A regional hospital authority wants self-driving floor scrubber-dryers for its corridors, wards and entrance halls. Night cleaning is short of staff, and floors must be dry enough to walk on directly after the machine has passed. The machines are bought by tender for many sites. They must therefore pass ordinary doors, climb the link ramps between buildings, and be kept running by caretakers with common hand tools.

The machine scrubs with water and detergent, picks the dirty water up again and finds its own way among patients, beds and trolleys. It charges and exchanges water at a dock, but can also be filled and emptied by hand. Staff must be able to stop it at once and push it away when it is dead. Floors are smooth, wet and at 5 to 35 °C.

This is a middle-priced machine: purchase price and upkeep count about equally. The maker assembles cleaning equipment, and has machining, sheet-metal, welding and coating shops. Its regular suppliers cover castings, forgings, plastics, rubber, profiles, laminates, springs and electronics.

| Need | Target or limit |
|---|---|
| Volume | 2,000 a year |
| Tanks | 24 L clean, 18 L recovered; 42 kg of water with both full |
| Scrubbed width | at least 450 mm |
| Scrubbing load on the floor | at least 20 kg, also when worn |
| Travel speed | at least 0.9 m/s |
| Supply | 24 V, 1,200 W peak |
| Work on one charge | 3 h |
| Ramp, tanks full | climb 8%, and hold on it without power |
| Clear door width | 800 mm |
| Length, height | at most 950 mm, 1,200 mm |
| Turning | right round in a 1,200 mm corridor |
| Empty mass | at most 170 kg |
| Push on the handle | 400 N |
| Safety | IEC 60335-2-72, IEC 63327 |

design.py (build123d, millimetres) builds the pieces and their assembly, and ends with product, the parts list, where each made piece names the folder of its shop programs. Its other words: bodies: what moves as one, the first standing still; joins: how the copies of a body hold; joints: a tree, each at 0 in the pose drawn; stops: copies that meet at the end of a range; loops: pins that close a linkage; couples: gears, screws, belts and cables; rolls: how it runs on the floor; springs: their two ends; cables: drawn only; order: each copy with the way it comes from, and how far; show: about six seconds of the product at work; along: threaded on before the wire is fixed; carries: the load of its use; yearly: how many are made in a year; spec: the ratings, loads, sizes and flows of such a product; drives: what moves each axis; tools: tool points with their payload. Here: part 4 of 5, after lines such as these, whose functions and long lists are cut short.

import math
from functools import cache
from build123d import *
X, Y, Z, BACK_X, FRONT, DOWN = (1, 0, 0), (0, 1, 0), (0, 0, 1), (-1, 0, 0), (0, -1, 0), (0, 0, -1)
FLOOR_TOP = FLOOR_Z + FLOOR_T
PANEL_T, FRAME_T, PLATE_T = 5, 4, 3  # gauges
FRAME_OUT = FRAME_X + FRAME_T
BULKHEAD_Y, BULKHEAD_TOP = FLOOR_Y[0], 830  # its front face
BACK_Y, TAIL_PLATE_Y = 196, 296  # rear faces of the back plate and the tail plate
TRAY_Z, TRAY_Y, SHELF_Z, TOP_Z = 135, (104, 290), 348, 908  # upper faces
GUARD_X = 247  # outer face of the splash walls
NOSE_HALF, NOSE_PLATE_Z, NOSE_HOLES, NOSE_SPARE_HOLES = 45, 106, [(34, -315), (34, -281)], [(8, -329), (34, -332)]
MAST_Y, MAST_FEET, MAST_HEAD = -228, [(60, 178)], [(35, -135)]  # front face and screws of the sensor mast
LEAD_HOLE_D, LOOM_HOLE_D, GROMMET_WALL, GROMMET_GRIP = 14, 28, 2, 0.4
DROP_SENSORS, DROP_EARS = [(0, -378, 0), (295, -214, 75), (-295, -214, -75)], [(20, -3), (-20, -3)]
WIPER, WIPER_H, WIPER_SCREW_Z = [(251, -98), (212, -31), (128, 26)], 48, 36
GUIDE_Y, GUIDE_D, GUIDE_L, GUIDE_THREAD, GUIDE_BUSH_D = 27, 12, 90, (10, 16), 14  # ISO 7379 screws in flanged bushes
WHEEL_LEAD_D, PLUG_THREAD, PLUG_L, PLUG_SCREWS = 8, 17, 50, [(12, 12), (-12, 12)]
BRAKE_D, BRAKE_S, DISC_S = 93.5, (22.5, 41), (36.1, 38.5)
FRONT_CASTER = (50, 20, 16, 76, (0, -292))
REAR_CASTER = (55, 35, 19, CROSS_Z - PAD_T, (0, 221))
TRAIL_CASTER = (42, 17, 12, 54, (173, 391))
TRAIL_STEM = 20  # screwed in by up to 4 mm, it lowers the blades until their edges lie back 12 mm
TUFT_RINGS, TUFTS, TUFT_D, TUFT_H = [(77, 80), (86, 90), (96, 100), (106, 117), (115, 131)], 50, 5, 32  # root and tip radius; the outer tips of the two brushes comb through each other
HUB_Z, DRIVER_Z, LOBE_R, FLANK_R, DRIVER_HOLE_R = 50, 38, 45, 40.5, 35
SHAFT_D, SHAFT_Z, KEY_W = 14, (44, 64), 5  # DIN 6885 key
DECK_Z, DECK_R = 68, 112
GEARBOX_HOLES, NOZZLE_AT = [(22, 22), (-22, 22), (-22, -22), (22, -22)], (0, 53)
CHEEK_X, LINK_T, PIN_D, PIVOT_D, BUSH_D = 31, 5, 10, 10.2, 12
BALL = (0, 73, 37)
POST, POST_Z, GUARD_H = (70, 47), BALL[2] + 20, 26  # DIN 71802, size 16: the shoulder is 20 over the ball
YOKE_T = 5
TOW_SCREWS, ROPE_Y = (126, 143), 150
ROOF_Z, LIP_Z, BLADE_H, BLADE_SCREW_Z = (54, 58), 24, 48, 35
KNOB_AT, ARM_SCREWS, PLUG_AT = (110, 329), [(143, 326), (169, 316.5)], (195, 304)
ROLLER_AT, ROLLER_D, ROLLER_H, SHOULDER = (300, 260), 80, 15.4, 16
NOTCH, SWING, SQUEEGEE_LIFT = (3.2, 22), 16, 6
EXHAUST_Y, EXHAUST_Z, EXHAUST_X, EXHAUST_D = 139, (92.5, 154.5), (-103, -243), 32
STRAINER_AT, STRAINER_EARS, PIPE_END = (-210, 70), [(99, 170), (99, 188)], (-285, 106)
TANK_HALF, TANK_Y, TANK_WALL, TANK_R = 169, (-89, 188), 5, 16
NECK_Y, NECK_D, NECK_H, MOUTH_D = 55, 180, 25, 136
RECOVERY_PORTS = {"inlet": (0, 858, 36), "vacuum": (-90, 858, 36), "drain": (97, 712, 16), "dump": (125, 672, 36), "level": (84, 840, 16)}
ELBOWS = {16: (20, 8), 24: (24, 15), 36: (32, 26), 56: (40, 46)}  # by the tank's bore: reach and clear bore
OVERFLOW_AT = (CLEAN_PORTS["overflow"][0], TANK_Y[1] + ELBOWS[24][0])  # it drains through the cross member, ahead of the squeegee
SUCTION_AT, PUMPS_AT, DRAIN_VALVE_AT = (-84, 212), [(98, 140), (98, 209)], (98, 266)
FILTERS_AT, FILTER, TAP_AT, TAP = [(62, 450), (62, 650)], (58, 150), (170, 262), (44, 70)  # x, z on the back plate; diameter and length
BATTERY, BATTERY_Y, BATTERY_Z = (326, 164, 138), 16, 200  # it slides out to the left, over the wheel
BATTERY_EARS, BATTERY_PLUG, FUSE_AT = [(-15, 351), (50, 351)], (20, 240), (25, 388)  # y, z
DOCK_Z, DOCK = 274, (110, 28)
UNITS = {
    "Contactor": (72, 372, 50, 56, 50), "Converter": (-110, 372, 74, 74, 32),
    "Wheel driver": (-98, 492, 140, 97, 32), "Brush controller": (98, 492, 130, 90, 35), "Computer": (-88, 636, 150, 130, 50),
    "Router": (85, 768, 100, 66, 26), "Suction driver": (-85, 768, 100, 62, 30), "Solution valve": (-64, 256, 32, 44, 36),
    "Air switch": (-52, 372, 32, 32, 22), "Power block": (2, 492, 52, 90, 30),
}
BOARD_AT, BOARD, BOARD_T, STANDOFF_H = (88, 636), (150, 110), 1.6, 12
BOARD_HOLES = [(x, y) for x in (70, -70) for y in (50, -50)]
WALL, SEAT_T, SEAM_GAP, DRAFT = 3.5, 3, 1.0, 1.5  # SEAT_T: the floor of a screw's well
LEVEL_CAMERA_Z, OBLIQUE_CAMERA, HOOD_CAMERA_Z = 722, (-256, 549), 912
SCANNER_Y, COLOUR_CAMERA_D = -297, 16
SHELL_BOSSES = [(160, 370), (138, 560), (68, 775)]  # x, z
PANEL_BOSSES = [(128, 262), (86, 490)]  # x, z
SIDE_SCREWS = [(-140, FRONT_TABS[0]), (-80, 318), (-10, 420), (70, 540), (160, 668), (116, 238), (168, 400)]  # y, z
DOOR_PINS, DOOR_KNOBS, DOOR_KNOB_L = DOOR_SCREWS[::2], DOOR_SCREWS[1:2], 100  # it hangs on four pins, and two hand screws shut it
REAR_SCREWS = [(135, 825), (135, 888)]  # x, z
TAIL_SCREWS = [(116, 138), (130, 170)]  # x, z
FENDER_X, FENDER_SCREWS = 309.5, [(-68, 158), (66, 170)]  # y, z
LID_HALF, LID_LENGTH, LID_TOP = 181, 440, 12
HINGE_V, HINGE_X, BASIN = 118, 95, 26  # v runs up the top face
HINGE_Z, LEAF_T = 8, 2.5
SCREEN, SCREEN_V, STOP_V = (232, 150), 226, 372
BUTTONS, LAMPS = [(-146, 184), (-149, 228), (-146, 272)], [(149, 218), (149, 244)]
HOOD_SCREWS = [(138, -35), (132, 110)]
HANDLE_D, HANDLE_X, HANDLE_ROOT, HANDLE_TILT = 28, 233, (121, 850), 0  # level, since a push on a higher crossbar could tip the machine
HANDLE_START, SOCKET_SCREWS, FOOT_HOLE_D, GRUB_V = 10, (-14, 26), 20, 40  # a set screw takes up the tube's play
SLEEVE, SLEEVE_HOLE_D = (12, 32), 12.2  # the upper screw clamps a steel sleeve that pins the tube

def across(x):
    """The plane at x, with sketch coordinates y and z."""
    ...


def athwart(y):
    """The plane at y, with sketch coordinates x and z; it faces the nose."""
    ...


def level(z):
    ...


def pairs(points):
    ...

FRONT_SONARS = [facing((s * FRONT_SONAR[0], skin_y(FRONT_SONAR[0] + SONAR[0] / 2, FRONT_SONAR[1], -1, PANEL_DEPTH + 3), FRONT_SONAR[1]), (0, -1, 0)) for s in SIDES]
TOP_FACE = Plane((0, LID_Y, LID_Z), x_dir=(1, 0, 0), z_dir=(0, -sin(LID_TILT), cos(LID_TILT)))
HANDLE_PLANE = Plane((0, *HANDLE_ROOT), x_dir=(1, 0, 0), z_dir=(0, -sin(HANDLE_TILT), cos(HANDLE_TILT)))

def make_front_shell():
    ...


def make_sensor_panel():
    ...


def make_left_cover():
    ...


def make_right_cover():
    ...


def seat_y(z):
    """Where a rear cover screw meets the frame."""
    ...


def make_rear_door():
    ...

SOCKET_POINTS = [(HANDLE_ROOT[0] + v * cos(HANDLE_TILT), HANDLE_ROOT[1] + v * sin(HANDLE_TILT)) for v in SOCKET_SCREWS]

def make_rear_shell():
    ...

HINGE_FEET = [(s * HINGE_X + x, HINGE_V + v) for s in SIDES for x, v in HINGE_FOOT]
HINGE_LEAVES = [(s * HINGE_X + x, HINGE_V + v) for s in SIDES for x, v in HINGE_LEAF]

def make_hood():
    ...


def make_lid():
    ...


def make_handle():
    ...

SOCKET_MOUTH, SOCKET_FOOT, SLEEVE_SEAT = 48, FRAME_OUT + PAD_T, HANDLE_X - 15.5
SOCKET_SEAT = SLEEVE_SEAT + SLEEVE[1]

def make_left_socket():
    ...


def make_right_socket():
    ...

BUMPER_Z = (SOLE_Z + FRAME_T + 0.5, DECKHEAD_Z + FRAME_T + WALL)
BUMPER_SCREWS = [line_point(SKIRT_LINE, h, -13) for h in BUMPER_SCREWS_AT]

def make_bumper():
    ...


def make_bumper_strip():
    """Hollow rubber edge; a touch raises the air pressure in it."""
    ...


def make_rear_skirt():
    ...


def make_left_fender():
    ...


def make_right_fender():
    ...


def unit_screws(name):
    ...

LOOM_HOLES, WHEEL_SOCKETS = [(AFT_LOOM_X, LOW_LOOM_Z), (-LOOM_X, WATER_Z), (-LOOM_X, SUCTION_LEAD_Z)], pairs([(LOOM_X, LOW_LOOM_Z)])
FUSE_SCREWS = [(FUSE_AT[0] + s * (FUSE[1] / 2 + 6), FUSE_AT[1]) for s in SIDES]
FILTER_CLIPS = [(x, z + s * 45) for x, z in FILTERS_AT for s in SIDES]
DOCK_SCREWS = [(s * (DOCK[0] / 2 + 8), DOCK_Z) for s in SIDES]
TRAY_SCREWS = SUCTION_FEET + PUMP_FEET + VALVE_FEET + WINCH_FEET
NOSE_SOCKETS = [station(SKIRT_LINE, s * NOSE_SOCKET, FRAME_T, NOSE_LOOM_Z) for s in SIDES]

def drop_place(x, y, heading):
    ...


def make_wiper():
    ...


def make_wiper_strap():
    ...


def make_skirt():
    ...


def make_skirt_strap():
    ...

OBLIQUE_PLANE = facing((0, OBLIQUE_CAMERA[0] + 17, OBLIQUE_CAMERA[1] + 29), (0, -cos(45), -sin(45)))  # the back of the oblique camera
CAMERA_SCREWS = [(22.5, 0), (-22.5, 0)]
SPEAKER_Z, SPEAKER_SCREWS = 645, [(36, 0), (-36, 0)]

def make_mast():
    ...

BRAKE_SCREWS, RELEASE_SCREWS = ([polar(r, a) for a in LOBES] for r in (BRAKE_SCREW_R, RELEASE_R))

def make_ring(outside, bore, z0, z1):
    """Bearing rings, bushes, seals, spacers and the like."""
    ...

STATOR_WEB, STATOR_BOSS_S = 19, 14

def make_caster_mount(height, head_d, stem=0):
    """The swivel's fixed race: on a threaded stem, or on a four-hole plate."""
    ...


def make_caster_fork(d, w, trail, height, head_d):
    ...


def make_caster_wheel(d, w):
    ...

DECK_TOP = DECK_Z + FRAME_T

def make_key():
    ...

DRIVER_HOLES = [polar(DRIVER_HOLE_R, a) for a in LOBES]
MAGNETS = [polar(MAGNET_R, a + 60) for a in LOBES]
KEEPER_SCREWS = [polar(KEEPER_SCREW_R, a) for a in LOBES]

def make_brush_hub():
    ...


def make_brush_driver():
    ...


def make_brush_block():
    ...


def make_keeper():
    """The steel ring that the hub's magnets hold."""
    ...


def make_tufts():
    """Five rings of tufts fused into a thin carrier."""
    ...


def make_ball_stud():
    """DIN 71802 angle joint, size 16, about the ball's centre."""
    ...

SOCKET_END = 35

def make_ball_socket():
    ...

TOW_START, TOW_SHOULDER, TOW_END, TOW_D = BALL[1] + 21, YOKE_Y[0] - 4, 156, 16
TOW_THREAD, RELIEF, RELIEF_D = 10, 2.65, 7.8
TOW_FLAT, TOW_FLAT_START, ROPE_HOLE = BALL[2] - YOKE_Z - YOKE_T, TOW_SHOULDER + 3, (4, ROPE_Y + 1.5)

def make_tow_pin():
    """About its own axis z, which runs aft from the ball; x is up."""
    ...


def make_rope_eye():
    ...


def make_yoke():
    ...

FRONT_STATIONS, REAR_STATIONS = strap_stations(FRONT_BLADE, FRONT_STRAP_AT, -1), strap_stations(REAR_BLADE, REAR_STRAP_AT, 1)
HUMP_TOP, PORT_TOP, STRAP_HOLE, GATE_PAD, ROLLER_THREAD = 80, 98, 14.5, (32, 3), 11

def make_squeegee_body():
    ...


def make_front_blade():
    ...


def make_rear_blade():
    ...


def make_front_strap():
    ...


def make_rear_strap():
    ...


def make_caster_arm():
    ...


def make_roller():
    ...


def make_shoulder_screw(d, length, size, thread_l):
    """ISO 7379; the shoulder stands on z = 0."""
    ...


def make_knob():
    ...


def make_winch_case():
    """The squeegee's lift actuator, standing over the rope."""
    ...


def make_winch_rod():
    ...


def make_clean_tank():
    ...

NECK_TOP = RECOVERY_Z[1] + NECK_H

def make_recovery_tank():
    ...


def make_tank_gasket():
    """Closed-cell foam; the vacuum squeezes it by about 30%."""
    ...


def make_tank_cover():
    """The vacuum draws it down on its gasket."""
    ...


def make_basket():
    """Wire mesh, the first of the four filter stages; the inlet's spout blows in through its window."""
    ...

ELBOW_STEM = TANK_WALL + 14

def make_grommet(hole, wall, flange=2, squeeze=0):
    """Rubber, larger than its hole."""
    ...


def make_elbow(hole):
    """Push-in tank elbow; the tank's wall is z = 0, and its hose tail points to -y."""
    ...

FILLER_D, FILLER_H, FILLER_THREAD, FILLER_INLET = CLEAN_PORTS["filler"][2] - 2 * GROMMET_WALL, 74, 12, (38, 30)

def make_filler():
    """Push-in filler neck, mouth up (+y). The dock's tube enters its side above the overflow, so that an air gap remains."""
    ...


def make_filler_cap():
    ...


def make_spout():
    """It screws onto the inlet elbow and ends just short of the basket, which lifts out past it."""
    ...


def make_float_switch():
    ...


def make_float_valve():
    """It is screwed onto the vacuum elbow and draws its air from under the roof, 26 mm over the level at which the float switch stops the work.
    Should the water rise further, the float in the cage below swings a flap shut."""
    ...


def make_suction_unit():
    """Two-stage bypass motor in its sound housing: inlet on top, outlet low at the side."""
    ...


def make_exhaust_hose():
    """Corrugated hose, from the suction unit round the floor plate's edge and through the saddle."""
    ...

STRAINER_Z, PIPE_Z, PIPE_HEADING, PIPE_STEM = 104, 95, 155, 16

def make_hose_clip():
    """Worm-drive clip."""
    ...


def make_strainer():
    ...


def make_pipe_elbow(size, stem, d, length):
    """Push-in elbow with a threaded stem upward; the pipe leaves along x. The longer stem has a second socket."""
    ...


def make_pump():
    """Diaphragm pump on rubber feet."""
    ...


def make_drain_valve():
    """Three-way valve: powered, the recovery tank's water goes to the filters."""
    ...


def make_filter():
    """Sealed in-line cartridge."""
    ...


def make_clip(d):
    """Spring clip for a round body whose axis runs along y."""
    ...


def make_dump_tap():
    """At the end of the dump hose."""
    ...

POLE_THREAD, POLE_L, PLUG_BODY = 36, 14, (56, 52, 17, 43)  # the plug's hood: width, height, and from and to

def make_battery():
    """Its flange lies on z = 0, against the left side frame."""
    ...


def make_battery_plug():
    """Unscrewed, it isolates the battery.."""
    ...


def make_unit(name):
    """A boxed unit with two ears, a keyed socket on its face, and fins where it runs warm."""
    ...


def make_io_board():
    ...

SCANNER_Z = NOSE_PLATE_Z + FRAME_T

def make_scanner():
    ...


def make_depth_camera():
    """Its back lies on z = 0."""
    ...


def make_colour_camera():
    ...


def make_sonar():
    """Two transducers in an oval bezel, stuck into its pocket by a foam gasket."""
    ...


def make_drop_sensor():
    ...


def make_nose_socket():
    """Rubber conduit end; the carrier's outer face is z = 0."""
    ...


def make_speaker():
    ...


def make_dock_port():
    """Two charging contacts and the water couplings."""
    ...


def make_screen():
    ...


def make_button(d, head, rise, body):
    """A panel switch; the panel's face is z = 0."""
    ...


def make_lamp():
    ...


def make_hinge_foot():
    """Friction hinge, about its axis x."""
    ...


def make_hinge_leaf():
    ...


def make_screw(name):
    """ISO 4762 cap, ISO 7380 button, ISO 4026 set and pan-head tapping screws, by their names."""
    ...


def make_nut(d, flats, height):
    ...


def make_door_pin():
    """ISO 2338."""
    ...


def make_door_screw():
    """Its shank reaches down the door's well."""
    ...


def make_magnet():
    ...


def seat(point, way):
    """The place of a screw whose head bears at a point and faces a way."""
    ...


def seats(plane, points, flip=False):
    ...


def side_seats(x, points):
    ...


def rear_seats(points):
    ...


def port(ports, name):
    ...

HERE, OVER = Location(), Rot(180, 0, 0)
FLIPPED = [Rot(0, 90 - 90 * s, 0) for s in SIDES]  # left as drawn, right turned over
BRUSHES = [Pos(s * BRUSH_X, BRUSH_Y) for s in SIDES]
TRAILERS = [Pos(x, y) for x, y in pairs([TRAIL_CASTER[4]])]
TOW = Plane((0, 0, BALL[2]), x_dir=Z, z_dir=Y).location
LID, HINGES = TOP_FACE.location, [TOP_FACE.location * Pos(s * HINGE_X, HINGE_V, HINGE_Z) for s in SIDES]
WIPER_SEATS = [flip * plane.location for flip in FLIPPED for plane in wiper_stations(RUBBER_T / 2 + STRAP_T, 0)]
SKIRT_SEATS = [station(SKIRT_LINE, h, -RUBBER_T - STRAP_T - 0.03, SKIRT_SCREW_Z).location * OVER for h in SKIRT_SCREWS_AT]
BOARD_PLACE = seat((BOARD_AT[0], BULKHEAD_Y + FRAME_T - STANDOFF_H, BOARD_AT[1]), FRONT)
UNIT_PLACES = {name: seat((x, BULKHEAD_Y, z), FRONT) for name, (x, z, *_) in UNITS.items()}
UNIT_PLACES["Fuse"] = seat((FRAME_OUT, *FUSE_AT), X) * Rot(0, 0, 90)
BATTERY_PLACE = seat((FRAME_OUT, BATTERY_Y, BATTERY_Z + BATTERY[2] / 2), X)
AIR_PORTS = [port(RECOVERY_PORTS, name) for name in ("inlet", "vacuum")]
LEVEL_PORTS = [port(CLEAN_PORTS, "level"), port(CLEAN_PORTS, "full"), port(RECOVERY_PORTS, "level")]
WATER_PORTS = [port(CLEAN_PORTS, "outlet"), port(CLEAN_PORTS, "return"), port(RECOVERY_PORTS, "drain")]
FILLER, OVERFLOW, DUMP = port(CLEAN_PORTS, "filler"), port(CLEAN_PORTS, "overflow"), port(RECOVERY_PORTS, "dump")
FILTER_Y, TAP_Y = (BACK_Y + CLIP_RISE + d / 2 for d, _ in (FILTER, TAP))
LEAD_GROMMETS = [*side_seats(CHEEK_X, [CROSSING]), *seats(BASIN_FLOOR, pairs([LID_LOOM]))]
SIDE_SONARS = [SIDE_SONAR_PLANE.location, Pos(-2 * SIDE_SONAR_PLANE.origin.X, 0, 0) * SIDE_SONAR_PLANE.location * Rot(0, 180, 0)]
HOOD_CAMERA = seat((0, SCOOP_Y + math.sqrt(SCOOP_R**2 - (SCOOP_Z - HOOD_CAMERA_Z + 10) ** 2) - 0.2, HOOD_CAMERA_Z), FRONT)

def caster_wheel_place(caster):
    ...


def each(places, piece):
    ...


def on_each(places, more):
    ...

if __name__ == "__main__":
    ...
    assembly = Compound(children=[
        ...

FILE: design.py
        *each(BRUSHES, make_key()),  # Key
        *each(BRUSHES, make_brush_hub()),  # Brush hub
        *each(on_each(BRUSHES, [Pos(x, y, HUB_Z) for x, y in MAGNETS]), make_magnet()),  # Magnet
        *each(BRUSHES, make_brush_driver()),  # Brush driver
        *each(on_each(BRUSHES, seats(level(HUB_Z - 4), DRIVER_HOLES, True)), make_screw("ISO4762 M4x10")),  # Driver screw
        *each(BRUSHES, make_ring(18, 6.4, SHAFT_Z[0] - 1.6, SHAFT_Z[0])),  # End washer
        *each(on_each(BRUSHES, [seat((0, 0, SHAFT_Z[0] - 1.6), DOWN)]), make_screw("ISO4762 M6x16")),  # End screw
        *each(BRUSHES, make_brush_block()),  # Brush block
        *each(BRUSHES, make_keeper()),  # Keeper
        *each(on_each(BRUSHES, seats(level(HUB_Z), KEEPER_SCREWS)), make_screw("TAPPING 3.5x9.5")),  # Keeper screw
        *each([place * Rot(0, 0, 90 / TUFTS) for place in BRUSHES], make_tufts()),  # Tufts

        HERE * make_skirt(),  # Skirt-1
        HERE * make_skirt_strap(),  # Skirt strap-1
        *each(SKIRT_SEATS, make_screw("ISO7380 M4x8")),  # Skirt screw
        *each([Pos(0, 0, WIPER_H / 2) * flip for flip in FLIPPED], make_wiper()),  # Wiper
        *each([Pos(0, 0, WIPER_SCREW_Z) * flip for flip in FLIPPED], make_wiper_strap()),  # Wiper strap
        *each(on_each([Pos(0, 0, WIPER_SCREW_Z)], WIPER_SEATS), make_screw("ISO7380 M4x8")),  # Wiper screw

        Pos(*BALL) * make_ball_stud(),  # Ball stud-1
        Pos(*BALL) * make_ball_socket(),  # Ball socket-1
        Pos(0, BALL[1], POST_Z + FRAME_T) * make_nut(10, 16, 8.4),  # Ball nut-1
        TOW * make_tow_pin(),  # Tow pin-1
        TOW * Pos(0, 0, BALL[1] + SOCKET_END) * make_nut(10, 16, 5),  # Tow nut-1
        *each(seats(level(BALL[2] + TOW_FLAT), [(0, y) for y in TOW_SCREWS]), make_screw("ISO4762 M5x16")),  # Tow screw
        Pos(0, ROPE_HOLE[1], BALL[2] + TOW_FLAT) * make_rope_eye(),  # Rope eye-1
        HERE * make_yoke(),  # Yoke-1
        *each(seats(level(ROOF_Z[1] + YOKE_T), pairs([KNOB_AT])), make_knob()),  # Knob
        HERE * make_squeegee_body(),  # Squeegee body-1
        HERE * make_front_blade(),  # Front blade-1
        HERE * make_rear_blade(),  # Rear blade-1
        HERE * make_front_strap(),  # Front strap-1
        HERE * make_rear_strap(),  # Rear strap-1
        *each([plane.location for plane in FRONT_STATIONS + REAR_STATIONS], make_screw("ISO7380 M4x12")),  # Strap screw
        *each([Pos(0, 0, ROOF_Z[1] + FRAME_T / 2) * flip for flip in FLIPPED], make_caster_arm()),  # Caster arm
        *each(seats(level(ROOF_Z[1] + FRAME_T), pairs(ARM_SCREWS)), make_screw("ISO7380 M5x12")),  # Arm screw
        *each(TRAILERS, make_caster_mount(TRAIL_CASTER[3], 26, TRAIL_STEM)),  # Trailing caster stem
        *each(TRAILERS, make_caster_fork(*TRAIL_CASTER[:4], 26)),  # Trailing caster fork
        *each(on_each(TRAILERS, [caster_wheel_place(TRAIL_CASTER)]), make_caster_wheel(*TRAIL_CASTER[:2])),  # Trailing caster wheel
        *each([*on_each(TRAILERS, [Pos(0, 0, ROOF_Z[1] + FRAME_T)]), Pos(*FRONT_CASTER[4], FRONT_CASTER[3] + FRAME_T)], make_nut(8, 13, 6.8)),  # Stem nut
        *each([Pos(x, y, ROOF_Z[1] + SHOULDER / 2) for x, y in pairs([ROLLER_AT])], make_roller()),  # Roller
        *each(seats(level(ROOF_Z[1]), pairs([ROLLER_AT])), make_shoulder_screw(8, SHOULDER, 6, ROLLER_THREAD)),  # Roller screw
        Pos(0, ROPE_Y, TRAY_Z) * make_winch_case(),  # Squeegee actuator-1
        Pos(0, ROPE_Y, TRAY_Z) * make_winch_rod(),  # Squeegee actuator rod-1

        BATTERY_PLACE * make_battery(),  # Battery-1
        seat((FRAME_OUT, *BATTERY_PLUG), X) * make_battery_plug(),  # Battery plug-1
        *each(seats(across(FRAME_OUT + 2), BATTERY_EARS), make_screw("ISO7380 M5x6")),  # Battery screw
        Pos(*SUCTION_AT, TRAY_Z) * make_suction_unit(),  # Suction unit-1
        Pos(0, EXHAUST_Y) * make_exhaust_hose(),  # Exhaust hose-1
        seat((SUCTION_AT[0] - 66, EXHAUST_Y, EXHAUST_Z[1]), BACK_X) * Rot(0, 0, 180) * make_hose_clip(),  # Hose clip-1
        *each([Pos(x, y, TRAY_Z) for x, y in PUMPS_AT], make_pump()),  # Pump
        Pos(*DRAIN_VALVE_AT, TRAY_Z) * make_drain_valve(),  # Drain valve-1
        *each(seats(level(TRAY_Z + 4), TRAY_SCREWS), make_screw("ISO4762 M5x10")),  # Tray screw
        Pos(*STRAINER_AT) * make_strainer(),  # Strainer-1
        *each(seats(across(-FRAME_OUT - 3), STRAINER_EARS, True), make_screw("ISO7380 M5x8")),  # Strainer screw
        Pos(*STRAINER_AT, PIPE_Z) * Rot(0, 0, PIPE_HEADING) * make_pipe_elbow(18, STRAINER_Z - PIPE_Z, 10, 9),  # Strainer elbow-1
        Pos(*PIPE_END, PIPE_Z) * Rot(0, 0, PIPE_HEADING - 180) * make_pipe_elbow(14, FLOOR_TOP - PIPE_Z, 12, PIPE_STEM),  # Pipe elbow-1
        Pos(*PIPE_END, FLOOR_TOP + FRAME_T) * make_nut(12, 17, 4),  # Elbow nut-1
        HERE * make_clean_tank(),  # Clean tank-1
        HERE * make_recovery_tank(),  # Recovery tank-1
        *each(AIR_PORTS, make_elbow(36)),  # Air elbow
        *each(AIR_PORTS, make_grommet(36, TANK_WALL, 4, GROMMET_GRIP)),  # Air grommet
        *each(WATER_PORTS, make_elbow(16)),  # Water elbow
        *each(LEVEL_PORTS, make_float_switch()),  # Float switch
        *each(WATER_PORTS, make_grommet(16, TANK_WALL, 4, GROMMET_GRIP)),  # Water grommet
        *each(LEVEL_PORTS, make_grommet(16, TANK_WALL, 4, GROMMET_GRIP)),  # Switch grommet
        DUMP * make_elbow(36),  # Dump elbow-1
        DUMP * make_grommet(36, TANK_WALL, 4, GROMMET_GRIP),  # Dump grommet-1
        OVERFLOW * make_elbow(24),  # Overflow elbow-1
        OVERFLOW * make_grommet(24, TANK_WALL, 4, GROMMET_GRIP),  # Overflow grommet-1
        FILLER * make_filler(),  # Filler-1
        FILLER * make_grommet(56, TANK_WALL, 4, GROMMET_GRIP),  # Filler grommet-1
        FILLER * seat((0, FILLER_H, ELBOWS[56][0]), Y) * make_filler_cap(),  # Filler cap-1
        Pos(TAP_AT[0], TAP_Y, TAP_AT[1]) * make_dump_tap(),  # Dump tap-1
        seat((TAP_AT[0], BACK_Y, TAP_AT[1]), Y) * make_clip(TAP[0]),  # Tap clip-1
        port(RECOVERY_PORTS, "vacuum") * make_float_valve(),  # Float valve-1
        port(RECOVERY_PORTS, "inlet") * make_spout(),  # Spout-1
        Pos(0, NECK_Y, NECK_TOP) * make_basket(),  # Basket-1
        Pos(0, NECK_Y, NECK_TOP) * make_tank_gasket(),  # Tank gasket-1
        Pos(0, NECK_Y, NECK_TOP) * make_tank_cover(),  # Tank cover-1
        *each([Pos(x, FILTER_Y, z) for x, z in FILTERS_AT], make_filter()),  # Filter
        *each(seats(athwart(BACK_Y), FILTER_CLIPS, True), make_clip(FILTER[0])),  # Filter clip
        *each(seats(athwart(BACK_Y + 4), [*FILTER_CLIPS, TAP_AT], True), make_screw("ISO7380 M5x8")),  # Filter screw
        seat((0, TAIL_PLATE_Y, DOCK_Z), Y) * make_dock_port(),  # Dock port-1
        *each(seats(athwart(TAIL_PLATE_Y + 3), DOCK_SCREWS, True), make_screw("ISO7380 M5x8")),  # Dock screw

        UNIT_PLACES["Contactor"] * make_unit("Contactor"),  # Contactor-1
        UNIT_PLACES["Fuse"] * make_unit("Fuse"),  # Fuse-1
        UNIT_PLACES["Converter"] * make_unit("Converter"),  # Converter-1
        UNIT_PLACES["Wheel driver"] * make_unit("Wheel driver"),  # Wheel driver-1
        UNIT_PLACES["Brush controller"] * make_unit("Brush controller"),  # Brush controller-1
        UNIT_PLACES["Computer"] * make_unit("Computer"),  # Computer-1
        UNIT_PLACES["Router"] * make_unit("Router"),  # Router-1
        UNIT_PLACES["Suction driver"] * make_unit("Suction driver"),  # Suction driver-1
        UNIT_PLACES["Solution valve"] * make_unit("Solution valve"),  # Solution valve-1
        UNIT_PLACES["Air switch"] * make_unit("Air switch"),  # Air switch-1
        UNIT_PLACES["Power block"] * make_unit("Power block"),  # Power block-1
        *each(seats(athwart(BULKHEAD_Y - 2), [at for name in UNITS for at in unit_screws(name)]) + seats(across(FRAME_OUT + 2), FUSE_SCREWS), make_screw("ISO7380 M4x6")),  # Unit screw
        *each([BOARD_PLACE * Pos(x, y, -STANDOFF_H) for x, y in BOARD_HOLES], make_ring(4.2, 3, 0, STANDOFF_H)),  # Standoff
        BOARD_PLACE * make_io_board(),  # IO board-1
        *each([BOARD_PLACE * Pos(x, y, BOARD_T) for x, y in BOARD_HOLES], make_screw("ISO4762 M3x8")),  # Board screw
        Pos(0, SCANNER_Y, SCANNER_Z) * make_scanner(),  # Scanner-1
        *each(seats(level(NOSE_PLATE_Z), pairs(NOSE_HOLES), True), make_screw("ISO4762 M4x10")),  # Scanner screw
        *each([plane.location for plane in NOSE_SOCKETS], make_nose_socket()),  # Nose socket
        *each(LEAD_GROMMETS, make_grommet(LEAD_HOLE_D, LINK_T)),  # Lead grommet
        *each([*seats(athwart(BULKHEAD_Y), LOOM_HOLES), Pos(*OVERFLOW_AT, TRAY_Z)], make_grommet(LOOM_HOLE_D, FRAME_T)),  # Loom grommet
        *each([drop_place(*at) for at in DROP_SENSORS], make_drop_sensor()),  # Drop sensor
        *each(on_each([drop_place(*at) for at in DROP_SENSORS], seats(level(-2), DROP_EARS, True)), make_screw("ISO7380 M4x6")),  # Drop sensor screw

        HERE * make_mast(),  # Mast-1
        *each([seat((0, MAST_Y, LEVEL_CAMERA_Z), FRONT), OBLIQUE_PLANE.location], make_depth_camera()),  # Depth camera
        *each(seats(athwart(MAST_Y + FRAME_T), [(x, LEVEL_CAMERA_Z) for x, _ in CAMERA_SCREWS], True) + seats(OBLIQUE_PLANE.offset(-FRAME_T), CAMERA_SCREWS, True), make_screw("ISO4762 M3x8")),  # Camera screw
        seat((0, MAST_Y, SPEAKER_Z), FRONT) * make_speaker(),  # Speaker-1
        *each(seats(athwart(MAST_Y - 2), [(x, SPEAKER_Z) for x, _ in SPEAKER_SCREWS]), make_screw("ISO7380 M4x6")),  # Speaker screw
        *each(seats(athwart(MAST_Y), pairs(MAST_FEET)) + seats(level(BULKHEAD_TOP + FRAME_T), pairs(MAST_HEAD)), make_screw("ISO7380 M4x8")),  # Mast screw
        HERE * make_front_shell(),  # Front shell-1
        HERE * make_sensor_panel(),  # Sensor panel-1
        *each(seats(athwart(MAST_Y + FRAME_T), pairs(SHELL_BOSSES + PANEL_BOSSES), True), make_screw("TAPPING 4.8x16")),  # Shell screw
        *each([plane.location for plane in FRONT_SONARS] + SIDE_SONARS, make_sonar()),  # Sonar
        HERE * make_left_cover(),  # Left cover-1
        HERE * make_right_cover(),  # Right cover-1
        HERE * make_rear_door(),  # Rear door-1
        HERE * make_rear_shell(),  # Rear shell-1
        HERE * make_rear_skirt(),  # Rear skirt-1
        HERE * make_left_fender(),  # Left fender-1
        HERE * make_right_fender(),  # Right fender-1
        HERE * make_hood(),  # Hood-1
        *each(side_seats(FRAME_OUT + SEAT_T, SIDE_SCREWS), make_screw("ISO7380 M5x8")),  # Side screw
        *each(rear_seats(TAIL_SCREWS + REAR_SCREWS), make_screw("ISO7380 M5x8")),  # Rear screw
        *each([seat((x, seat_y(z) - FRAME_T, z), Y) for x, z in pairs(DOOR_PINS)], make_door_pin()),  # Door pin
        *each(rear_seats(DOOR_KNOBS), make_door_screw()),  # Door screw
        *each(side_seats(GUARD_X + SEAT_T, FENDER_SCREWS), make_screw("ISO7380 M5x8")),  # Fender screw
        *each(seats(level(TOP_Z + SEAT_T), pairs(HOOD_SCREWS)), make_screw("ISO7380 M5x8")),  # Hood screw
        HERE * make_bumper(),  # Bumper-1
        HERE * make_bumper_strip(),  # Bumper strip-1
        *each(seats(level(BUMPER_Z[1]), BUMPER_SCREWS), make_screw("ISO7380 M4x8")),  # Bumper screw
        HANDLE_PLANE.location * make_handle(),  # Handle-1
        HANDLE_PLANE.location * make_left_socket(),  # Left socket-1
        HANDLE_PLANE.location * make_right_socket(),  # Right socket-1
        *each(side_seats(SLEEVE_SEAT, SOCKET_POINTS[1:]), make_ring(SLEEVE[0], 6.4, 0, SLEEVE[1])),  # Handle sleeve
        *each(side_seats(SOCKET_SEAT, SOCKET_POINTS), make_screw("ISO4762 M6x70")),  # Handle screw
        *each(seats(HANDLE_PLANE.offset(HANDLE_D / 2 + 5), pairs([(HANDLE_X, GRUB_V)])), make_screw("ISO4026 M5x5")),  # Handle set screw
        HOOD_CAMERA * make_colour_camera(),  # Colour camera-1

        LID * make_lid(),  # Lid-1
        LID * Pos(0, SCREEN_V) * make_screen(),  # Screen-1
        LID * Pos(0, STOP_V, 6) * make_button(22, 34, 22, 44),  # Stop button-1
        LID * Pos(0, STOP_V, -1) * make_nut(22, 27, 4),  # Stop button nut-1
        *each([LID * Pos(x, v, LID_TOP) for x, v in BUTTONS], make_button(16, 14.5, 4, 26)),  # Button
        *each([LID * Pos(x, v, LID_TOP - 6) for x, v in BUTTONS], make_nut(16, 19, 3)),  # Button nut
        *each([LID * Pos(x, v, LID_TOP) for x, v in LAMPS], make_lamp()),  # Lamp
        *each(HINGES, make_hinge_foot()),  # Hinge foot
        *each(HINGES, make_hinge_leaf()),  # Hinge leaf
        *each(seats(TOP_FACE.offset(LEAF_T - BASIN), HINGE_FEET) + seats(TOP_FACE.offset(-LEAF_T), HINGE_LEAVES, True), make_screw("TAPPING 3.5x9.5")),  # Hinge screw
    ])


# ================================================================ the product
def made(material, finish, *names, **more):
    return {name: {"folder": name.lower().replace(" ", "_"), "material": material, "finish": finish, **more} for name in names}


def bought(what, *names, **more):
    return {name: {"bought": what, **more} for name in names}


def unit(what, name, grams, finish="#3c3e42 plastic", material="ABS", threads=()):
    return {name: {"bought": what, "grams": grams, "finish": finish, "material": material, **({"threads": list(threads)} if threads else {})}}


def thread(d, start, end, male=False, pitch=None):
    return {"male": male, "d": d, "pitch": pitch or {3: 0.5, 4: 0.7, 5: 0.8, 6: 1, 8: 1.25, 10: 1.5}[d], "from": list(start), "to": list(end)}


def upright(d, z0, z1, male=False, pitch=None, at=(0, 0)):
    return thread(d, (*at, z0), (*at, z1), male, pitch)


def copies(name, *numbers):
    """Copies of a piece: the first n, or those from one number to another."""
    return [f"{name}-{k}" for k in range(numbers[0] if numbers[1:] else 1, numbers[-1] + 1)]


def share(name, count, k):
    """The k-th lot of a piece's copies."""
    return copies(name, count * (k - 1) + 1, count * k)


def the(k, *names):
    return [f"{name}-{k}" for name in names]


def put(names, way=None, travel=60, **more):
    return {"put": [names] if isinstance(names, str) else names, **({"from": [round(v, 5) for v in way], "travel": travel} if way else {}), **more}


def group(name, steps, way=None, travel=60, **more):
    return [{"group": name, "steps": steps}, put("@" + name, way, travel, **more)]


def head_way(place):
    return tuple(Plane(place).z_dir)


def hinge(name, on, moves, at, axis, **more):
    return {"name": name, "type": "hinge", "on": on, "moves": moves, "at": list(at), "axis": list(axis), **more}


GREY, LIGHT, RUBBER_GREY, WHITE, DARK = "#9c9c9c paint", "#b9b9b9 plastic", "#a4a4a4 plastic", "#e8e8e6 plastic", "#4a4d52 plastic"
STEEL, STAINLESS = "mild steel S235", "stainless steel 304"
WELDED = ["Floor plate", "Cross member", "Caster pad", "Wheel bracket", "Ball post", "Ball guard", "Swing stop", "Wheel gusset", "Spring bridge", "Saddle", "Pipe bracket", "Tray", "Battery tray", "Bulkhead", "Side frame",
          "Handle pad", "Back plate", "Splash wall", "Carrier", "Sole", "Buffer lug", "Front plate", "Slot wall", "Nose plate", "Nose gusset", "Nose rib", "Caster bracket", "Cheek", "Wiper holder"]
BRAKE, WHEEL_PLUG = "spring-applied brake 24 V 19 W, 12 N m, 93.5 x 18.5", "keyed hybrid connector M17, IP67, 3 x 20 A and 8 signal contacts"
HUB_MOTOR, GEARMOTOR = "frameless outer-rotor servo motor 138 x 20, 24 V 150 W, 10 N m", "geared DC motor 24 V 150 W, 11:1, 270 rpm"
ENCODER, RAM, WINCH = "magnetic ring encoder, 1024 lines", "self-locking linear actuator 24 V, 500 N, 50 mm, with end switches", "self-locking linear actuator 24 V, 300 N, 20 mm, with end switches"
AIR_ELBOW, WATER_ELBOW, FLOAT_SWITCH = "push-in tank elbow with grommet, 32 mm hose", "push-in tank elbow with grommet, 8 mm tube", "push-in float switch with grommet"
OVERFLOW_ELBOW, FILLER_NECK = "push-in tank elbow with grommet, 20 mm hose", "push-in filler neck 52 with grommet and 8 mm side inlet"
EPDM, STEM_THREAD = ("black rubber", "rubber EPDM"), (-TANK_WALL - 0.5, -ELBOW_STEM)
CASTERS = {"Front caster": ("swivel castor 50 x 20, M8 stem, rated 1,000 N", "stem", (56, 48, 30)), "Rear caster": ("swivel castor 55 x 35, plate 82 x 57", "plate", (135, 85, 75)), "Trailing caster": ("swivel castor 42 x 17, M8 stem", "stem", (36, 27, 19))}
CASTER_THREADS = {"Front caster": [upright(8, FRONT_CASTER[3], FRONT_CASTER[3] + 12, True)], "Rear caster": [], "Trailing caster": [upright(8, TRAIL_CASTER[3], TRAIL_CASTER[3] + TRAIL_STEM, True)]}

PIECES = {
    **made(STEEL, GREY, *WELDED, "Tail plate", "Shelf", "Top plate", "Mast", "Deck plate", "Deck lug", "Link"),
    **made(STEEL, "#4a4d52 paint", "Handle"),
    **made(STAINLESS, "#b9b9b9 steel", "Yoke", "Caster arm", "Front strap", "Rear strap", "Skirt strap", "Wiper strap"),
    **made("alloy steel 42CrMo4", "zinc steel", "Tow pin", threads=[upright(10, TOW_START, TOW_SHOULDER - RELIEF, True)]),
    **made("spring steel", "zinc steel", "Wheel spring"),
    **made(STAINLESS, "stainless steel", "Deck spring"),
    **made("stainless steel 420", "stainless steel", "Axle"),
    **made("stainless steel 430", "stainless steel", "Keeper"),
    **made("aluminium 6063-T6", "aluminium", "Axle block"),
    **made("aluminium A356", "aluminium", "Wheel hub", "Hub cover"),
    **made("aluminium A356", "#4a4d52 paint", "Left socket", "Right socket"),
    **made("aluminium A380", GREY, "Squeegee body", "Brush hub"),
    **made("TPU", LIGHT, "Tyre", "Roller"),
    **made("PA6-GF30", RUBBER_GREY, "Brush driver"),
    **made("PP", RUBBER_GREY, "Brush block"),
    **made("rubber NR", RUBBER_GREY, "Skirt", "Wiper", "Front blade", "Rear blade"),
    **made("foam", "black rubber", "Tank gasket"),
    **made("HDPE", "#6f8ea6 plastic", "Clean tank"),
    **made("HDPE", "#70757a plastic", "Recovery tank"),
    **made("ABS", WHITE, "Front shell", "Left cover", "Right cover", "Rear door", "Rear shell"),
    **made("ABS", DARK, "Sensor panel", "Hood", "Lid", "Tank cover"),
    **made("ABS", RUBBER_GREY, "Bumper", "Rear skirt", "Left fender", "Right fender"),
    **made("FR4", "green", "IO board"),
    **unit(HUB_MOTOR, "Wheel stator", 1400, "copper", "electrical steel M270-35A", [upright(4, STATOR_BOSS_S, BRAKE_S[0], at=at) for at in BRAKE_SCREWS]), **unit(HUB_MOTOR, "Wheel rotor", 400, "blackened steel", "steel"),
    **unit(ENCODER, "Encoder head", 6), **unit(ENCODER, "Encoder ring", 22),
    **unit(BRAKE, "Brake magnet", 640, "zinc steel", "steel"), **unit(BRAKE, "Brake disc", 45, "blackened steel", "steel"),
    **unit("panel socket of a " + WHEEL_PLUG, "Wheel socket", 40, "zinc steel", "zinc", [upright(PLUG_THREAD, -4, -16, True, 1)]), **unit("cable plug of a " + WHEEL_PLUG, "Wheel plug", 45, "zinc steel", "zinc", [upright(PLUG_THREAD, -6, -16, False, 1)]),
    **unit("cable sealing insert 8 x 12 x 6", "Lead seal", 0.5, *EPDM), **unit("flanged polymer bush 12 x 14 x 6", "Guide bush", 0.6, "#d8d2b0 plastic", "acetal (POM)"),
    **unit("shoulder screw ISO 7379 12 x 90, M10", "Guide screw", 106, "stainless steel", STAINLESS, [upright(GUIDE_THREAD[0], 0, -GUIDE_THREAD[1], True)]),
    **unit("stud buffer 20 x 15, M6 x 6", "Spring peg", 6, DARK, "PA6", [upright(6, 0, -6, True)]), **unit("stop buffer 14 x 12, M5 x 5", "Bumper buffer", 4, LIGHT, "PA6", [upright(5, 0, -FRAME_T - 1, True)]),
    **unit("eye bolt M4 x 8", "Rope eye", 4, "stainless steel", STAINLESS, [upright(4, 0, -8, True)]), **unit("steel spacer 6.4 x 12 x 32", "Handle sleeve", 20, "stainless steel", STAINLESS),
    **unit("knurled hand screw M5 x 8, 100 shank", "Door screw", 24, DARK, "aluminium", [upright(5, 0, -8, True)]), **unit("self-adhesive foam pad 50 x 50 x 12", "Tank pad", 2, "black rubber", "foam"),
    **bought("BEARING 6003", "Inboard bearing inner", "Inboard bearing outer"), **bought("BEARING 6002", "Outboard bearing inner", "Outboard bearing outer"),
    **unit("radial lip seal 20 x 30 x 4", "Wheel seal", 3, "black rubber", "rubber NBR"),
    **unit(GEARMOTOR, "Brush motor", 4300, "#2c2c2e paint", "steel", [upright(5, DECK_TOP, DECK_TOP + 12, at=at) for at in GEARBOX_HOLES]),
    **unit(GEARMOTOR, "Brush shaft", 450, "stainless steel", "steel", [upright(6, SHAFT_Z[0] + 0.5, SHAFT_Z[0] + 18)]),
    **unit(RAM, "Deck actuator", 950, "aluminium", "aluminium"), **unit(RAM, "Deck actuator rod", 220, "stainless steel", "steel"),
    **unit(WINCH, "Squeegee actuator", 520, "aluminium", "aluminium"), **unit(WINCH, "Squeegee actuator rod", 90, "stainless steel", "steel"),
    **{k: v for name, (what, mount, grams) in CASTERS.items() for part in (unit(what, f"{name} {mount}", grams[0], "zinc steel", "steel", CASTER_THREADS[name]), unit(what, f"{name} fork", grams[1], "zinc steel", "steel"), unit(what, f"{name} wheel", grams[2], LIGHT, "PA6")) for k, v in part.items()},
    **unit("angle ball joint DIN 71802, 16, M10", "Ball stud", 38, "stainless steel", STAINLESS, [upright(10, POST_Z - BALL[2], POST_Z - BALL[2] + 20, True)]),
    **unit("angle ball joint DIN 71802, 16, M10", "Ball socket", 45, "stainless steel", STAINLESS, [thread(10, (0, SOCKET_END, 0), (0, SOCKET_END - 20, 0))]),
    **unit("polymer plain bush 10 x 12 x 5", "Link bush", 0.3, "#d8d2b0 plastic", "acetal (POM)"), **unit("nylon spacer 10.2 x 16 x 17.6", "Eye spacer", 2.4, "white plastic", "PA6"),
    **unit("grooved clevis pin 10 x 78", "Link pin", 52, "stainless steel", STAINLESS), **unit("grooved clevis pin 10 x 67", "Actuator pin", 45, "stainless steel", STAINLESS),
    **unit("parallel key DIN 6885 5 x 5 x 15", "Key", 3, "stainless steel", STAINLESS), **unit("parallel key DIN 6885 4 x 4 x 12", "Stator key", 1.4, "stainless steel", STAINLESS),
    **unit("washer ISO 7093 M6", "End washer", 3, "stainless steel", STAINLESS),
    **unit("shoulder screw ISO 7379 8 x 16, M6", "Roller screw", 14, "stainless steel", STAINLESS, [upright(6, 0, -ROLLER_THREAD, True)]),
    **unit("flat star knob 32, M8 x 16", "Knob", 22, DARK, "PA6", [upright(8, 0, -16, True)]),
    **unit("fused bristle ring 262, 250 tufts of 0.5 mm PP filament", "Tufts", 170, "#c8c8c8 plastic", "PP"),
    **unit("push-in bulkhead nozzle M12, 8 mm tube", "Nozzle", 12, RUBBER_GREY, "acetal (POM)", [upright(12, DECK_Z, DECK_Z + 12, True, 1.5)]),

    **{k: v for name in ("Nozzle nut", "Elbow nut") for k, v in unit("gland nut M12 x 1.5", name, 2, RUBBER_GREY, "PA6", [upright(12, 0, 4, False, 1.5)]).items()},
    **unit("LiFePO4 battery 25.6 V 60 Ah in a sealed steel slide-in case, with protection board and thermistor", "Battery", 17000, "#26303c paint", "steel",
           [upright(POLE_THREAD, 2, 2 + POLE_L, True, 1.5, (BATTERY_PLUG[0] - BATTERY_Y, BATTERY_PLUG[1] - BATTERY_Z - BATTERY[2] / 2))]),
    **unit("keyed battery plug M36, IP67, 2 x 80 A, 2 x 40 A and 4 signal contacts", "Battery plug", 170, "#c0281e plastic", "PA6", [upright(POLE_THREAD, 4, 2 + POLE_L, False, 1.5)]),
    **unit("bypass suction motor 24 V 280 W in a sound housing", "Suction unit", 2700),
    **unit("corrugated hose, 25 bore", "Exhaust hose", 70, RUBBER_GREY, "TPU"),
    **unit("diaphragm pump 24 V 25 W, 3 L/min, 8 mm push-in ports", "Pump", 620), **unit("three-way spring-return motorised ball valve 24 V 5 W, 8 mm push-in ports", "Drain valve", 430, "#2f5fa0 plastic"),
    **unit("water strainer, 80 mesh", "Strainer", 130, RUBBER_GREY, "PP", [upright(10, STRAINER_Z, STRAINER_Z + 12, False, 1)]),
    **unit("push-in elbow M10 x 1, 8 mm pipe", "Strainer elbow", 20, LIGHT, "acetal (POM)", [upright(10, STRAINER_Z - PIPE_Z, STRAINER_Z - PIPE_Z + 9, True, 1)]),
    **unit("push-in bulkhead elbow M12, 8 mm pipe", "Pipe elbow", 16, LIGHT, "acetal (POM)", [upright(12, FLOOR_TOP - PIPE_Z, FLOOR_TOP - PIPE_Z + PIPE_STEM, True, 1.5)]),
    **unit(AIR_ELBOW, "Air elbow", 38, material="PP", threads=[upright(32, *STEM_THREAD, True, 1.5)]), **unit(WATER_ELBOW, "Water elbow", 7, material="PP"), **unit(FLOAT_SWITCH, "Float switch", 23, "white plastic", "PP"),
    **unit(AIR_ELBOW, "Air grommet", 4, *EPDM), **unit(WATER_ELBOW, "Water grommet", 2, *EPDM), **unit(FLOAT_SWITCH, "Switch grommet", 2, *EPDM),
    **unit(AIR_ELBOW, "Dump elbow", 38, material="PP"), **unit(AIR_ELBOW, "Dump grommet", 4, *EPDM), **unit(OVERFLOW_ELBOW, "Overflow elbow", 15, material="PP"), **unit(OVERFLOW_ELBOW, "Overflow grommet", 3, *EPDM),
    **unit(FILLER_NECK, "Filler", 85, material="PP", threads=[thread(FILLER_D, (0, FILLER_H, ELBOWS[56][0]), (0, FILLER_H - FILLER_THREAD - 2, ELBOWS[56][0]), True, 3)]), **unit(FILLER_NECK, "Filler grommet", 7, *EPDM),
    **unit("vented tank cap 52", "Filler cap", 18, "#3f7fc0 plastic", "PP", [upright(FILLER_D, 0, -FILLER_THREAD, False, 3)]), **unit("ball tap, 26 bore, for 32 mm hose", "Dump tap", 70, material="PP"),
    **unit("pipe clip 44", "Tap clip", 6, "white plastic", "PP"), **unit("filter clip 58", "Filter clip", 7, "white plastic", "PP"),
    **unit("membrane cable grommet 10 in 14", "Lead grommet", 1, *EPDM), **unit("cable grommet 24 in 28", "Loom grommet", 2, *EPDM),
    **unit("worm-drive hose clip 20 to 32", "Hose clip", 14, "stainless steel", STAINLESS), **unit("float shut-off with a flap, air intake on top", "Float valve", 45, "white plastic", "PP", [upright(32, *STEM_THREAD, False, 1.5)]),
    **unit("pipe socket M32 x 1.5, 62 long", "Spout", 28, "white plastic", "PP", [upright(32, *STEM_THREAD, False, 1.5)]),
    **unit("mesh debris basket 134", "Basket", 160, "stainless steel", STAINLESS), **unit("in-line cartridge filter 58 x 150, 8 mm push-in ports", "Filter", 220, "#3f7fc0 plastic", "PP"),
    **unit("docking port: two contacts behind a 40 A fuse, self-closing fill and drain couplings", "Dock port", 190),
    **unit("covered distribution block 100 A with six electronic fuses", "Power block", 210), **unit("push-in conduit socket, 16 mm", "Nose socket", 4, RUBBER_GREY, "rubber EPDM"),
    **unit("sealed DC contactor 24 V 100 A with mirror contact and precharge circuit", "Contactor", 380), **unit("fuse 60 A in a sealed holder", "Fuse", 90), **unit("DC converter 24 to 12 V, 10 A", "Converter", 300, "aluminium", "aluminium"),
    **unit("dual servo driver 24 V, 2 x 15 A, 30 A peak, two brake outputs, CAN", "Wheel driver", 560, "#2c2c2e paint", "aluminium"),
    **unit("four-channel DC motor driver 24 V, 2 x 20 A and 2 x 5 A, CAN", "Brush controller", 480, "aluminium", "aluminium"),
    **unit("fanless navigation computer 12 V 35 W with inertial sensor", "Computer", 1450, "#2c2c2e paint", "aluminium"), **unit("mobile router 12 V 5 W", "Router", 240),
    **unit("brushless motor driver 24 V 20 A, CAN", "Suction driver", 260, "aluminium", "aluminium"), **unit("solenoid valve 24 V 6 W, 8 mm push-in ports", "Solution valve", 140), **unit("air-wave switch, normally closed, 24 V 1 A", "Air switch", 30),
    **unit("planar laser scanner 12 V 4 W, 270 degrees", "Scanner", 250, threads=[upright(4, 0, 8, at=(x, y - SCANNER_Y)) for x, y in pairs(NOSE_HOLES)]),
    **unit("depth camera, USB", "Depth camera", 72, "black plastic", "aluminium", [upright(3, 0, 6, at=at) for at in CAMERA_SCREWS]),
    **unit("colour camera, USB", "Colour camera", 15, "black plastic"), **unit("ultrasonic range sensor 5 V", "Sonar", 22, "black plastic"),
    **unit("infrared drop sensor 5 V", "Drop sensor", 8, "#8c8c8c plastic"), **unit("loudspeaker 8 ohm 5 W", "Speaker", 95),
    **unit("shaped pneumatic safety edge, 40 high, 54 deep at the nose", "Bumper strip", 450, RUBBER_GREY, "rubber EPDM"),
    **unit("touch screen 10.1 inch, 12 V 6 W", "Screen", 520, "#101418 plastic", "glass"),
    **unit("emergency stop button 22 mm, two break contacts in series", "Stop button", 55, "#c0281e plastic", threads=[upright(22, 0, -12, True, 1)]),
    **unit("panel nut M22 x 1", "Stop button nut", 3, threads=[upright(22, 0, 4, False, 1)]),
    **unit("push button 16 mm", "Button", 14, "stainless steel", STAINLESS, [upright(16, 0, -12, True, 1)]), **unit("panel nut M16 x 1", "Button nut", 3, threads=[upright(16, 0, 3, False, 1)]),
    **unit("indicator lamp 12 V", "Lamp", 2, "#58b368 plastic", "PC"),
    **unit("torque hinge 2 N m", "Hinge foot", 30, "blackened steel", "zinc"), **unit("torque hinge 2 N m", "Hinge leaf", 18, "blackened steel", "zinc"),
    **bought("MAGNET 10x3", "Magnet"), **bought("DIN6799 8", "Pin clip"), **bought("DIN6799 12", "Stator clip"), **bought("STANDOFF M3x12", "Standoff"), **bought("ISO2338 6x12", "Door pin"),
    **{name: {"bought": what, "material": STAINLESS, "finish": "stainless steel"} for what, names in {
        "ISO7380 M5x8": ["Strainer screw", "Dock screw", "Side screw", "Rear screw", "Fender screw", "Hood screw", "Filter screw"],
        "ISO7380 M5x10": ["Frame screw"], "ISO7380 M5x12": ["Release screw", "Gearbox screw", "Arm screw"], "ISO7380 M4x12": ["Hub screw", "Strap screw"], "ISO7380 M4x8": ["Skirt screw", "Wiper screw", "Bumper screw", "Mast screw"],
        "ISO7380 M4x6": ["Drop sensor screw", "Unit screw", "Socket screw", "Speaker screw"], "ISO4762 M4x16": ["Brake screw"], "ISO7380 M5x6": ["Battery screw"],
        "ISO4762 M6x70": ["Handle screw"], "ISO4762 M5x16": ["Tow screw"], "ISO4762 M5x10": ["Tray screw", "Tail screw"], "ISO4762 M4x10": ["Scanner screw"], "ISO4762 M3x8": ["Board screw", "Camera screw"],
        "ISO4026 M8x16": ["Axle set screw"], "ISO4026 M5x5": ["Handle set screw"], "ISO4032 M10": ["Ball nut"], "TAPPING 3.5x9.5": ["Keeper screw", "Hinge screw"], "TAPPING 4.8x16": ["Shell screw"], "ISO4035 M10": ["Tow nut"], "ISO4032 M8": ["Stem nut"]}.items() for name in names},
    **{name: {"bought": what, "material": STAINLESS, "finish": "blackened steel"} for name, what in {"End screw": "ISO4762 M6x16", "Caster screw": "ISO4762 M6x10", "Driver screw": "ISO4762 M4x10"}.items()},
}

HANDS = {1: "left", 2: "right"}
CASTER_PLACES = [("front caster", "Front caster", 1, FRONT_CASTER, FRONT_CASTER[4], "chassis"), ("rear caster", "Rear caster", 1, REAR_CASTER, REAR_CASTER[4], "chassis"),
                 *((f"{HANDS[k]} trailing caster", "Trailing caster", k, TRAIL_CASTER, at, "squeegee") for k, at in enumerate(pairs([TRAIL_CASTER[4]]), 1))]
BODIES = {
    "chassis": ["Floor plate-1"],
    **{f"{hand} drive": the(k, "Axle block", "Axle", "Lead seal", "Wheel stator", "Stator key", "Stator clip", "Encoder head", "Brake magnet", "Inboard bearing inner", "Outboard bearing inner")
       + share("Guide screw", 2, k) + share("Axle set screw", 2, k) + share("Brake screw", 3, k) for k, hand in HANDS.items()},
    **{f"{hand} wheel": the(k, "Wheel hub", "Hub cover", "Tyre", "Wheel rotor", "Encoder ring", "Brake disc", "Wheel seal", "Inboard bearing outer", "Outboard bearing outer")
       + share("Hub screw", 6, k) + share("Release screw", 3, k) for k, hand in HANDS.items()},
    **{f"link {k}": [f"Link-{k}", *share("Link bush", 2, k)] for k in range(1, 5)},
    "deck": ["Deck plate-1", *copies("Deck lug", 2), *copies("Link pin", 3, 4), *copies("Pin clip", 3, 4), "Actuator pin-2", "Pin clip-6", *copies("Eye spacer", 3, 4), *copies("Brush motor", 2), *copies("Gearbox screw", 8), *copies("Nozzle", 2), *copies("Nozzle nut", 2),
             *copies("Spring peg", 5, 6)],
    "deck actuator": ["Deck actuator-1", "Actuator pin-1", "Pin clip-5", *copies("Eye spacer", 2)], "deck actuator rod": ["Deck actuator rod-1"], "squeegee actuator rod": ["Squeegee actuator rod-1"],
    **{f"{hand} brush": the(k, "Brush shaft", "Key", "Brush hub", "Brush driver", "End washer", "End screw", "Brush block", "Keeper", "Tufts") + [c for name in ("Magnet", "Driver screw", "Keeper screw") for c in share(name, 3, k)] for k, hand in HANDS.items()},
    "squeegee": the(1, "Yoke", "Ball socket", "Tow pin", "Tow nut", "Rope eye", "Squeegee body", "Front blade", "Rear blade", "Front strap", "Rear strap") + copies("Strap screw", len(FRONT_STATIONS + REAR_STATIONS)) + copies("Arm screw", 4)
    + [c for name in ("Tow screw", "Knob", "Caster arm", "Trailing caster stem", "Stem nut", "Roller screw") for c in copies(name, 2)],
    **{f"{hand} roller": [f"Roller-{k}"] for k, hand in HANDS.items()},
    **{f"{name} {part}": [f"{piece} {part}-{k}"] for name, piece, k, *_ in CASTER_PLACES for part in ("fork", "wheel")},
    "lid": [*the(1, "Lid", "Screen", "Stop button", "Stop button nut"), *copies("Button", 3), *copies("Button nut", 3), *copies("Lamp", 2), *copies("Hinge leaf", 2), *copies("Hinge screw", 5, 8)],
}

TANK_FITTINGS = [("Air elbow", "Air grommet", ["Recovery"] * 2), ("Water elbow", "Water grommet", ["Clean", "Clean", "Recovery"]), ("Float switch", "Switch grommet", ["Clean", "Clean", "Recovery"]),
                 ("Dump elbow", "Dump grommet", ["Recovery"]), ("Overflow elbow", "Overflow grommet", ["Clean"]), ("Filler", "Filler grommet", ["Clean"])]
WELDS = [("Cross member-1", "Floor plate-1"), ("Caster pad-1", "Cross member-1"), ("Ball post-1", "Floor plate-1"), ("Saddle-1", "Floor plate-1"), ("Pipe bracket-1", "Floor plate-1"),
         ("Tray-1", "Floor plate-1"), ("Bulkhead-1", "Floor plate-1"), ("Carrier-1", "Bulkhead-1"), ("Sole-1", "Carrier-1"), ("Front plate-1", "Carrier-1"),
         ("Front plate-1", "Bulkhead-1"), ("Slot wall-1", "Front plate-1"), ("Nose plate-1", "Carrier-1"), ("Caster bracket-1", "Nose plate-1"),
         *((c, on) for k in HANDS for c in share("Wheel gusset", 2, k) for on in ("Floor plate-1", f"Side frame-{k}", f"Splash wall-{k}", f"Spring bridge-{k}")),
         *((a, f"Side frame-{k}") for k in HANDS for a in ("Battery tray-1", f"Spring bridge-{k}", f"Handle pad-{k}")), *((f"Buffer lug-{k}", "Sole-1") for k in HANDS),
         *((f"{a}-{k}", b) for k in HANDS for a, b in (("Wheel bracket", "Floor plate-1"), ("Ball guard", "Ball post-1"), ("Swing stop", "Caster pad-1"), ("Side frame", "Floor plate-1"), ("Side frame", "Bulkhead-1"), ("Side frame", "Back plate-1"),
                                                      ("Splash wall", "Floor plate-1"), ("Splash wall", "Bulkhead-1"), ("Nose rib", "Bulkhead-1"), ("Nose rib", "Front plate-1"), ("Nose gusset", "Nose plate-1"),
                                                      ("Nose gusset", "Front plate-1"), ("Cheek", "Bulkhead-1"), ("Deck lug", "Deck plate-1"), ("Wiper holder", f"Wheel bracket-{k}")))]
# Threadlocker secures every screw of the drives, the deck and the squeegee, and liquid gasket seals the hub covers; neither is a join here
JOINS = [
    *([a, b, "weld"] for a, b in WELDS),  # MAG fillet welds
    # The bearings' inner rings stand still and are only a push fit, between the axle's shoulders and the outer rings' seats
    *([f"{a}-{k}", f"{b}-{k}", how] for k in HANDS for a, b, how in (
        ("Wheel stator", "Axle", "press"), ("Inboard bearing inner", "Axle", "press"), ("Outboard bearing inner", "Axle", "press"), ("Inboard bearing outer", "Hub cover", "press"),
        ("Outboard bearing outer", "Wheel hub", "press"), ("Wheel seal", "Hub cover", "press"), ("Lead seal", "Axle", "press"), ("Encoder ring", "Hub cover", "glue"), ("Encoder head", "Wheel stator", "glue"),
        ("Wheel rotor", "Wheel hub", "glue"), ("Tyre", "Wheel hub", "overmould"), ("Tufts", "Brush block", "weld"))),  # the tufts' carrier is hot-plate welded
    *([c, f"Brush hub-{k}", "glue"] for k in HANDS for c in share("Magnet", 3, k)), *([c, f"Keeper-{k}", "magnet"] for k in HANDS for c in share("Magnet", 3, k)),
    *([c, f"Link-{k}", "press"] for k in range(1, 5) for c in share("Link bush", 2, k)),
    *([c, "Bulkhead-1", "press"] for c in copies("Standoff", 4)),  # self-clinching, drawn without their heads
    *([f"{grommet}-{k}", on, "press"] for name, grommet, tanks in TANK_FITTINGS for k, tank in enumerate(tanks, 1) for on in (f"{tank} tank-1", f"{name}-{k}")),
    *([c, "Bulkhead-1", "press"] for c in copies("Loom grommet", 3)), ["Loom grommet-4", "Tray-1", "press"],
    *([c, on, "press"] for c, on in zip(copies("Lead grommet", 4), [*copies("Cheek", 2), "Hood-1", "Hood-1"])), ["Hose clip-1", "Exhaust hose-1", "clamp"],
    *([c, "Floor plate-1", "press"] for c in copies("Guide bush", 4)), *([c, f"Spring bridge-{k}", "press"] for k in HANDS for c in share("Guide bush", 2, k + 2)),
    *([c, on, "press"] for k, on in enumerate(("Tail plate-1", "Back plate-1"), 1) for c in share("Door pin", 2, k)), *([c, "Top plate-1", "glue"] for c in copies("Tank pad", 4)),
    *([f"Filter-{k}", c, "snap"] for k in (1, 2) for c in share("Filter clip", 2, k)), ["Dump tap-1", "Tap clip-1", "snap"],
    *([c, "Carrier-1", "press"] for c in copies("Nose socket", 2)), ["Exhaust hose-1", "Suction unit-1", "press"], ["Clean tank-1", "Shelf-1", "rests"], ["Recovery tank-1", "Clean tank-1", "rests"], ["Basket-1", "Recovery tank-1", "rests"], ["Tank gasket-1", "Tank cover-1", "glue"], ["Tank gasket-1", "Recovery tank-1", "rests"],
    ["Bumper strip-1", "Bumper-1", "glue"], *([c, "Lid-1", "glue"] for c in ("Screen-1", *copies("Lamp", 2))), ["Colour camera-1", "Hood-1", "glue"],
    *([c, on, "glue"] for c, on in zip(copies("Sonar", 4), ("Sensor panel-1", "Sensor panel-1", "Left cover-1", "Right cover-1"))),
]

ROPE_RATIO = math.degrees(1 / (ROPE_Y - BALL[1]))  # degrees of squeegee lift for a millimetre of rope
ROPE_STROKE = int(SQUEEGEE_LIFT / ROPE_RATIO)
HINGE_AT = tuple(TOP_FACE.from_local_coords((0, HINGE_V, HINGE_Z)))
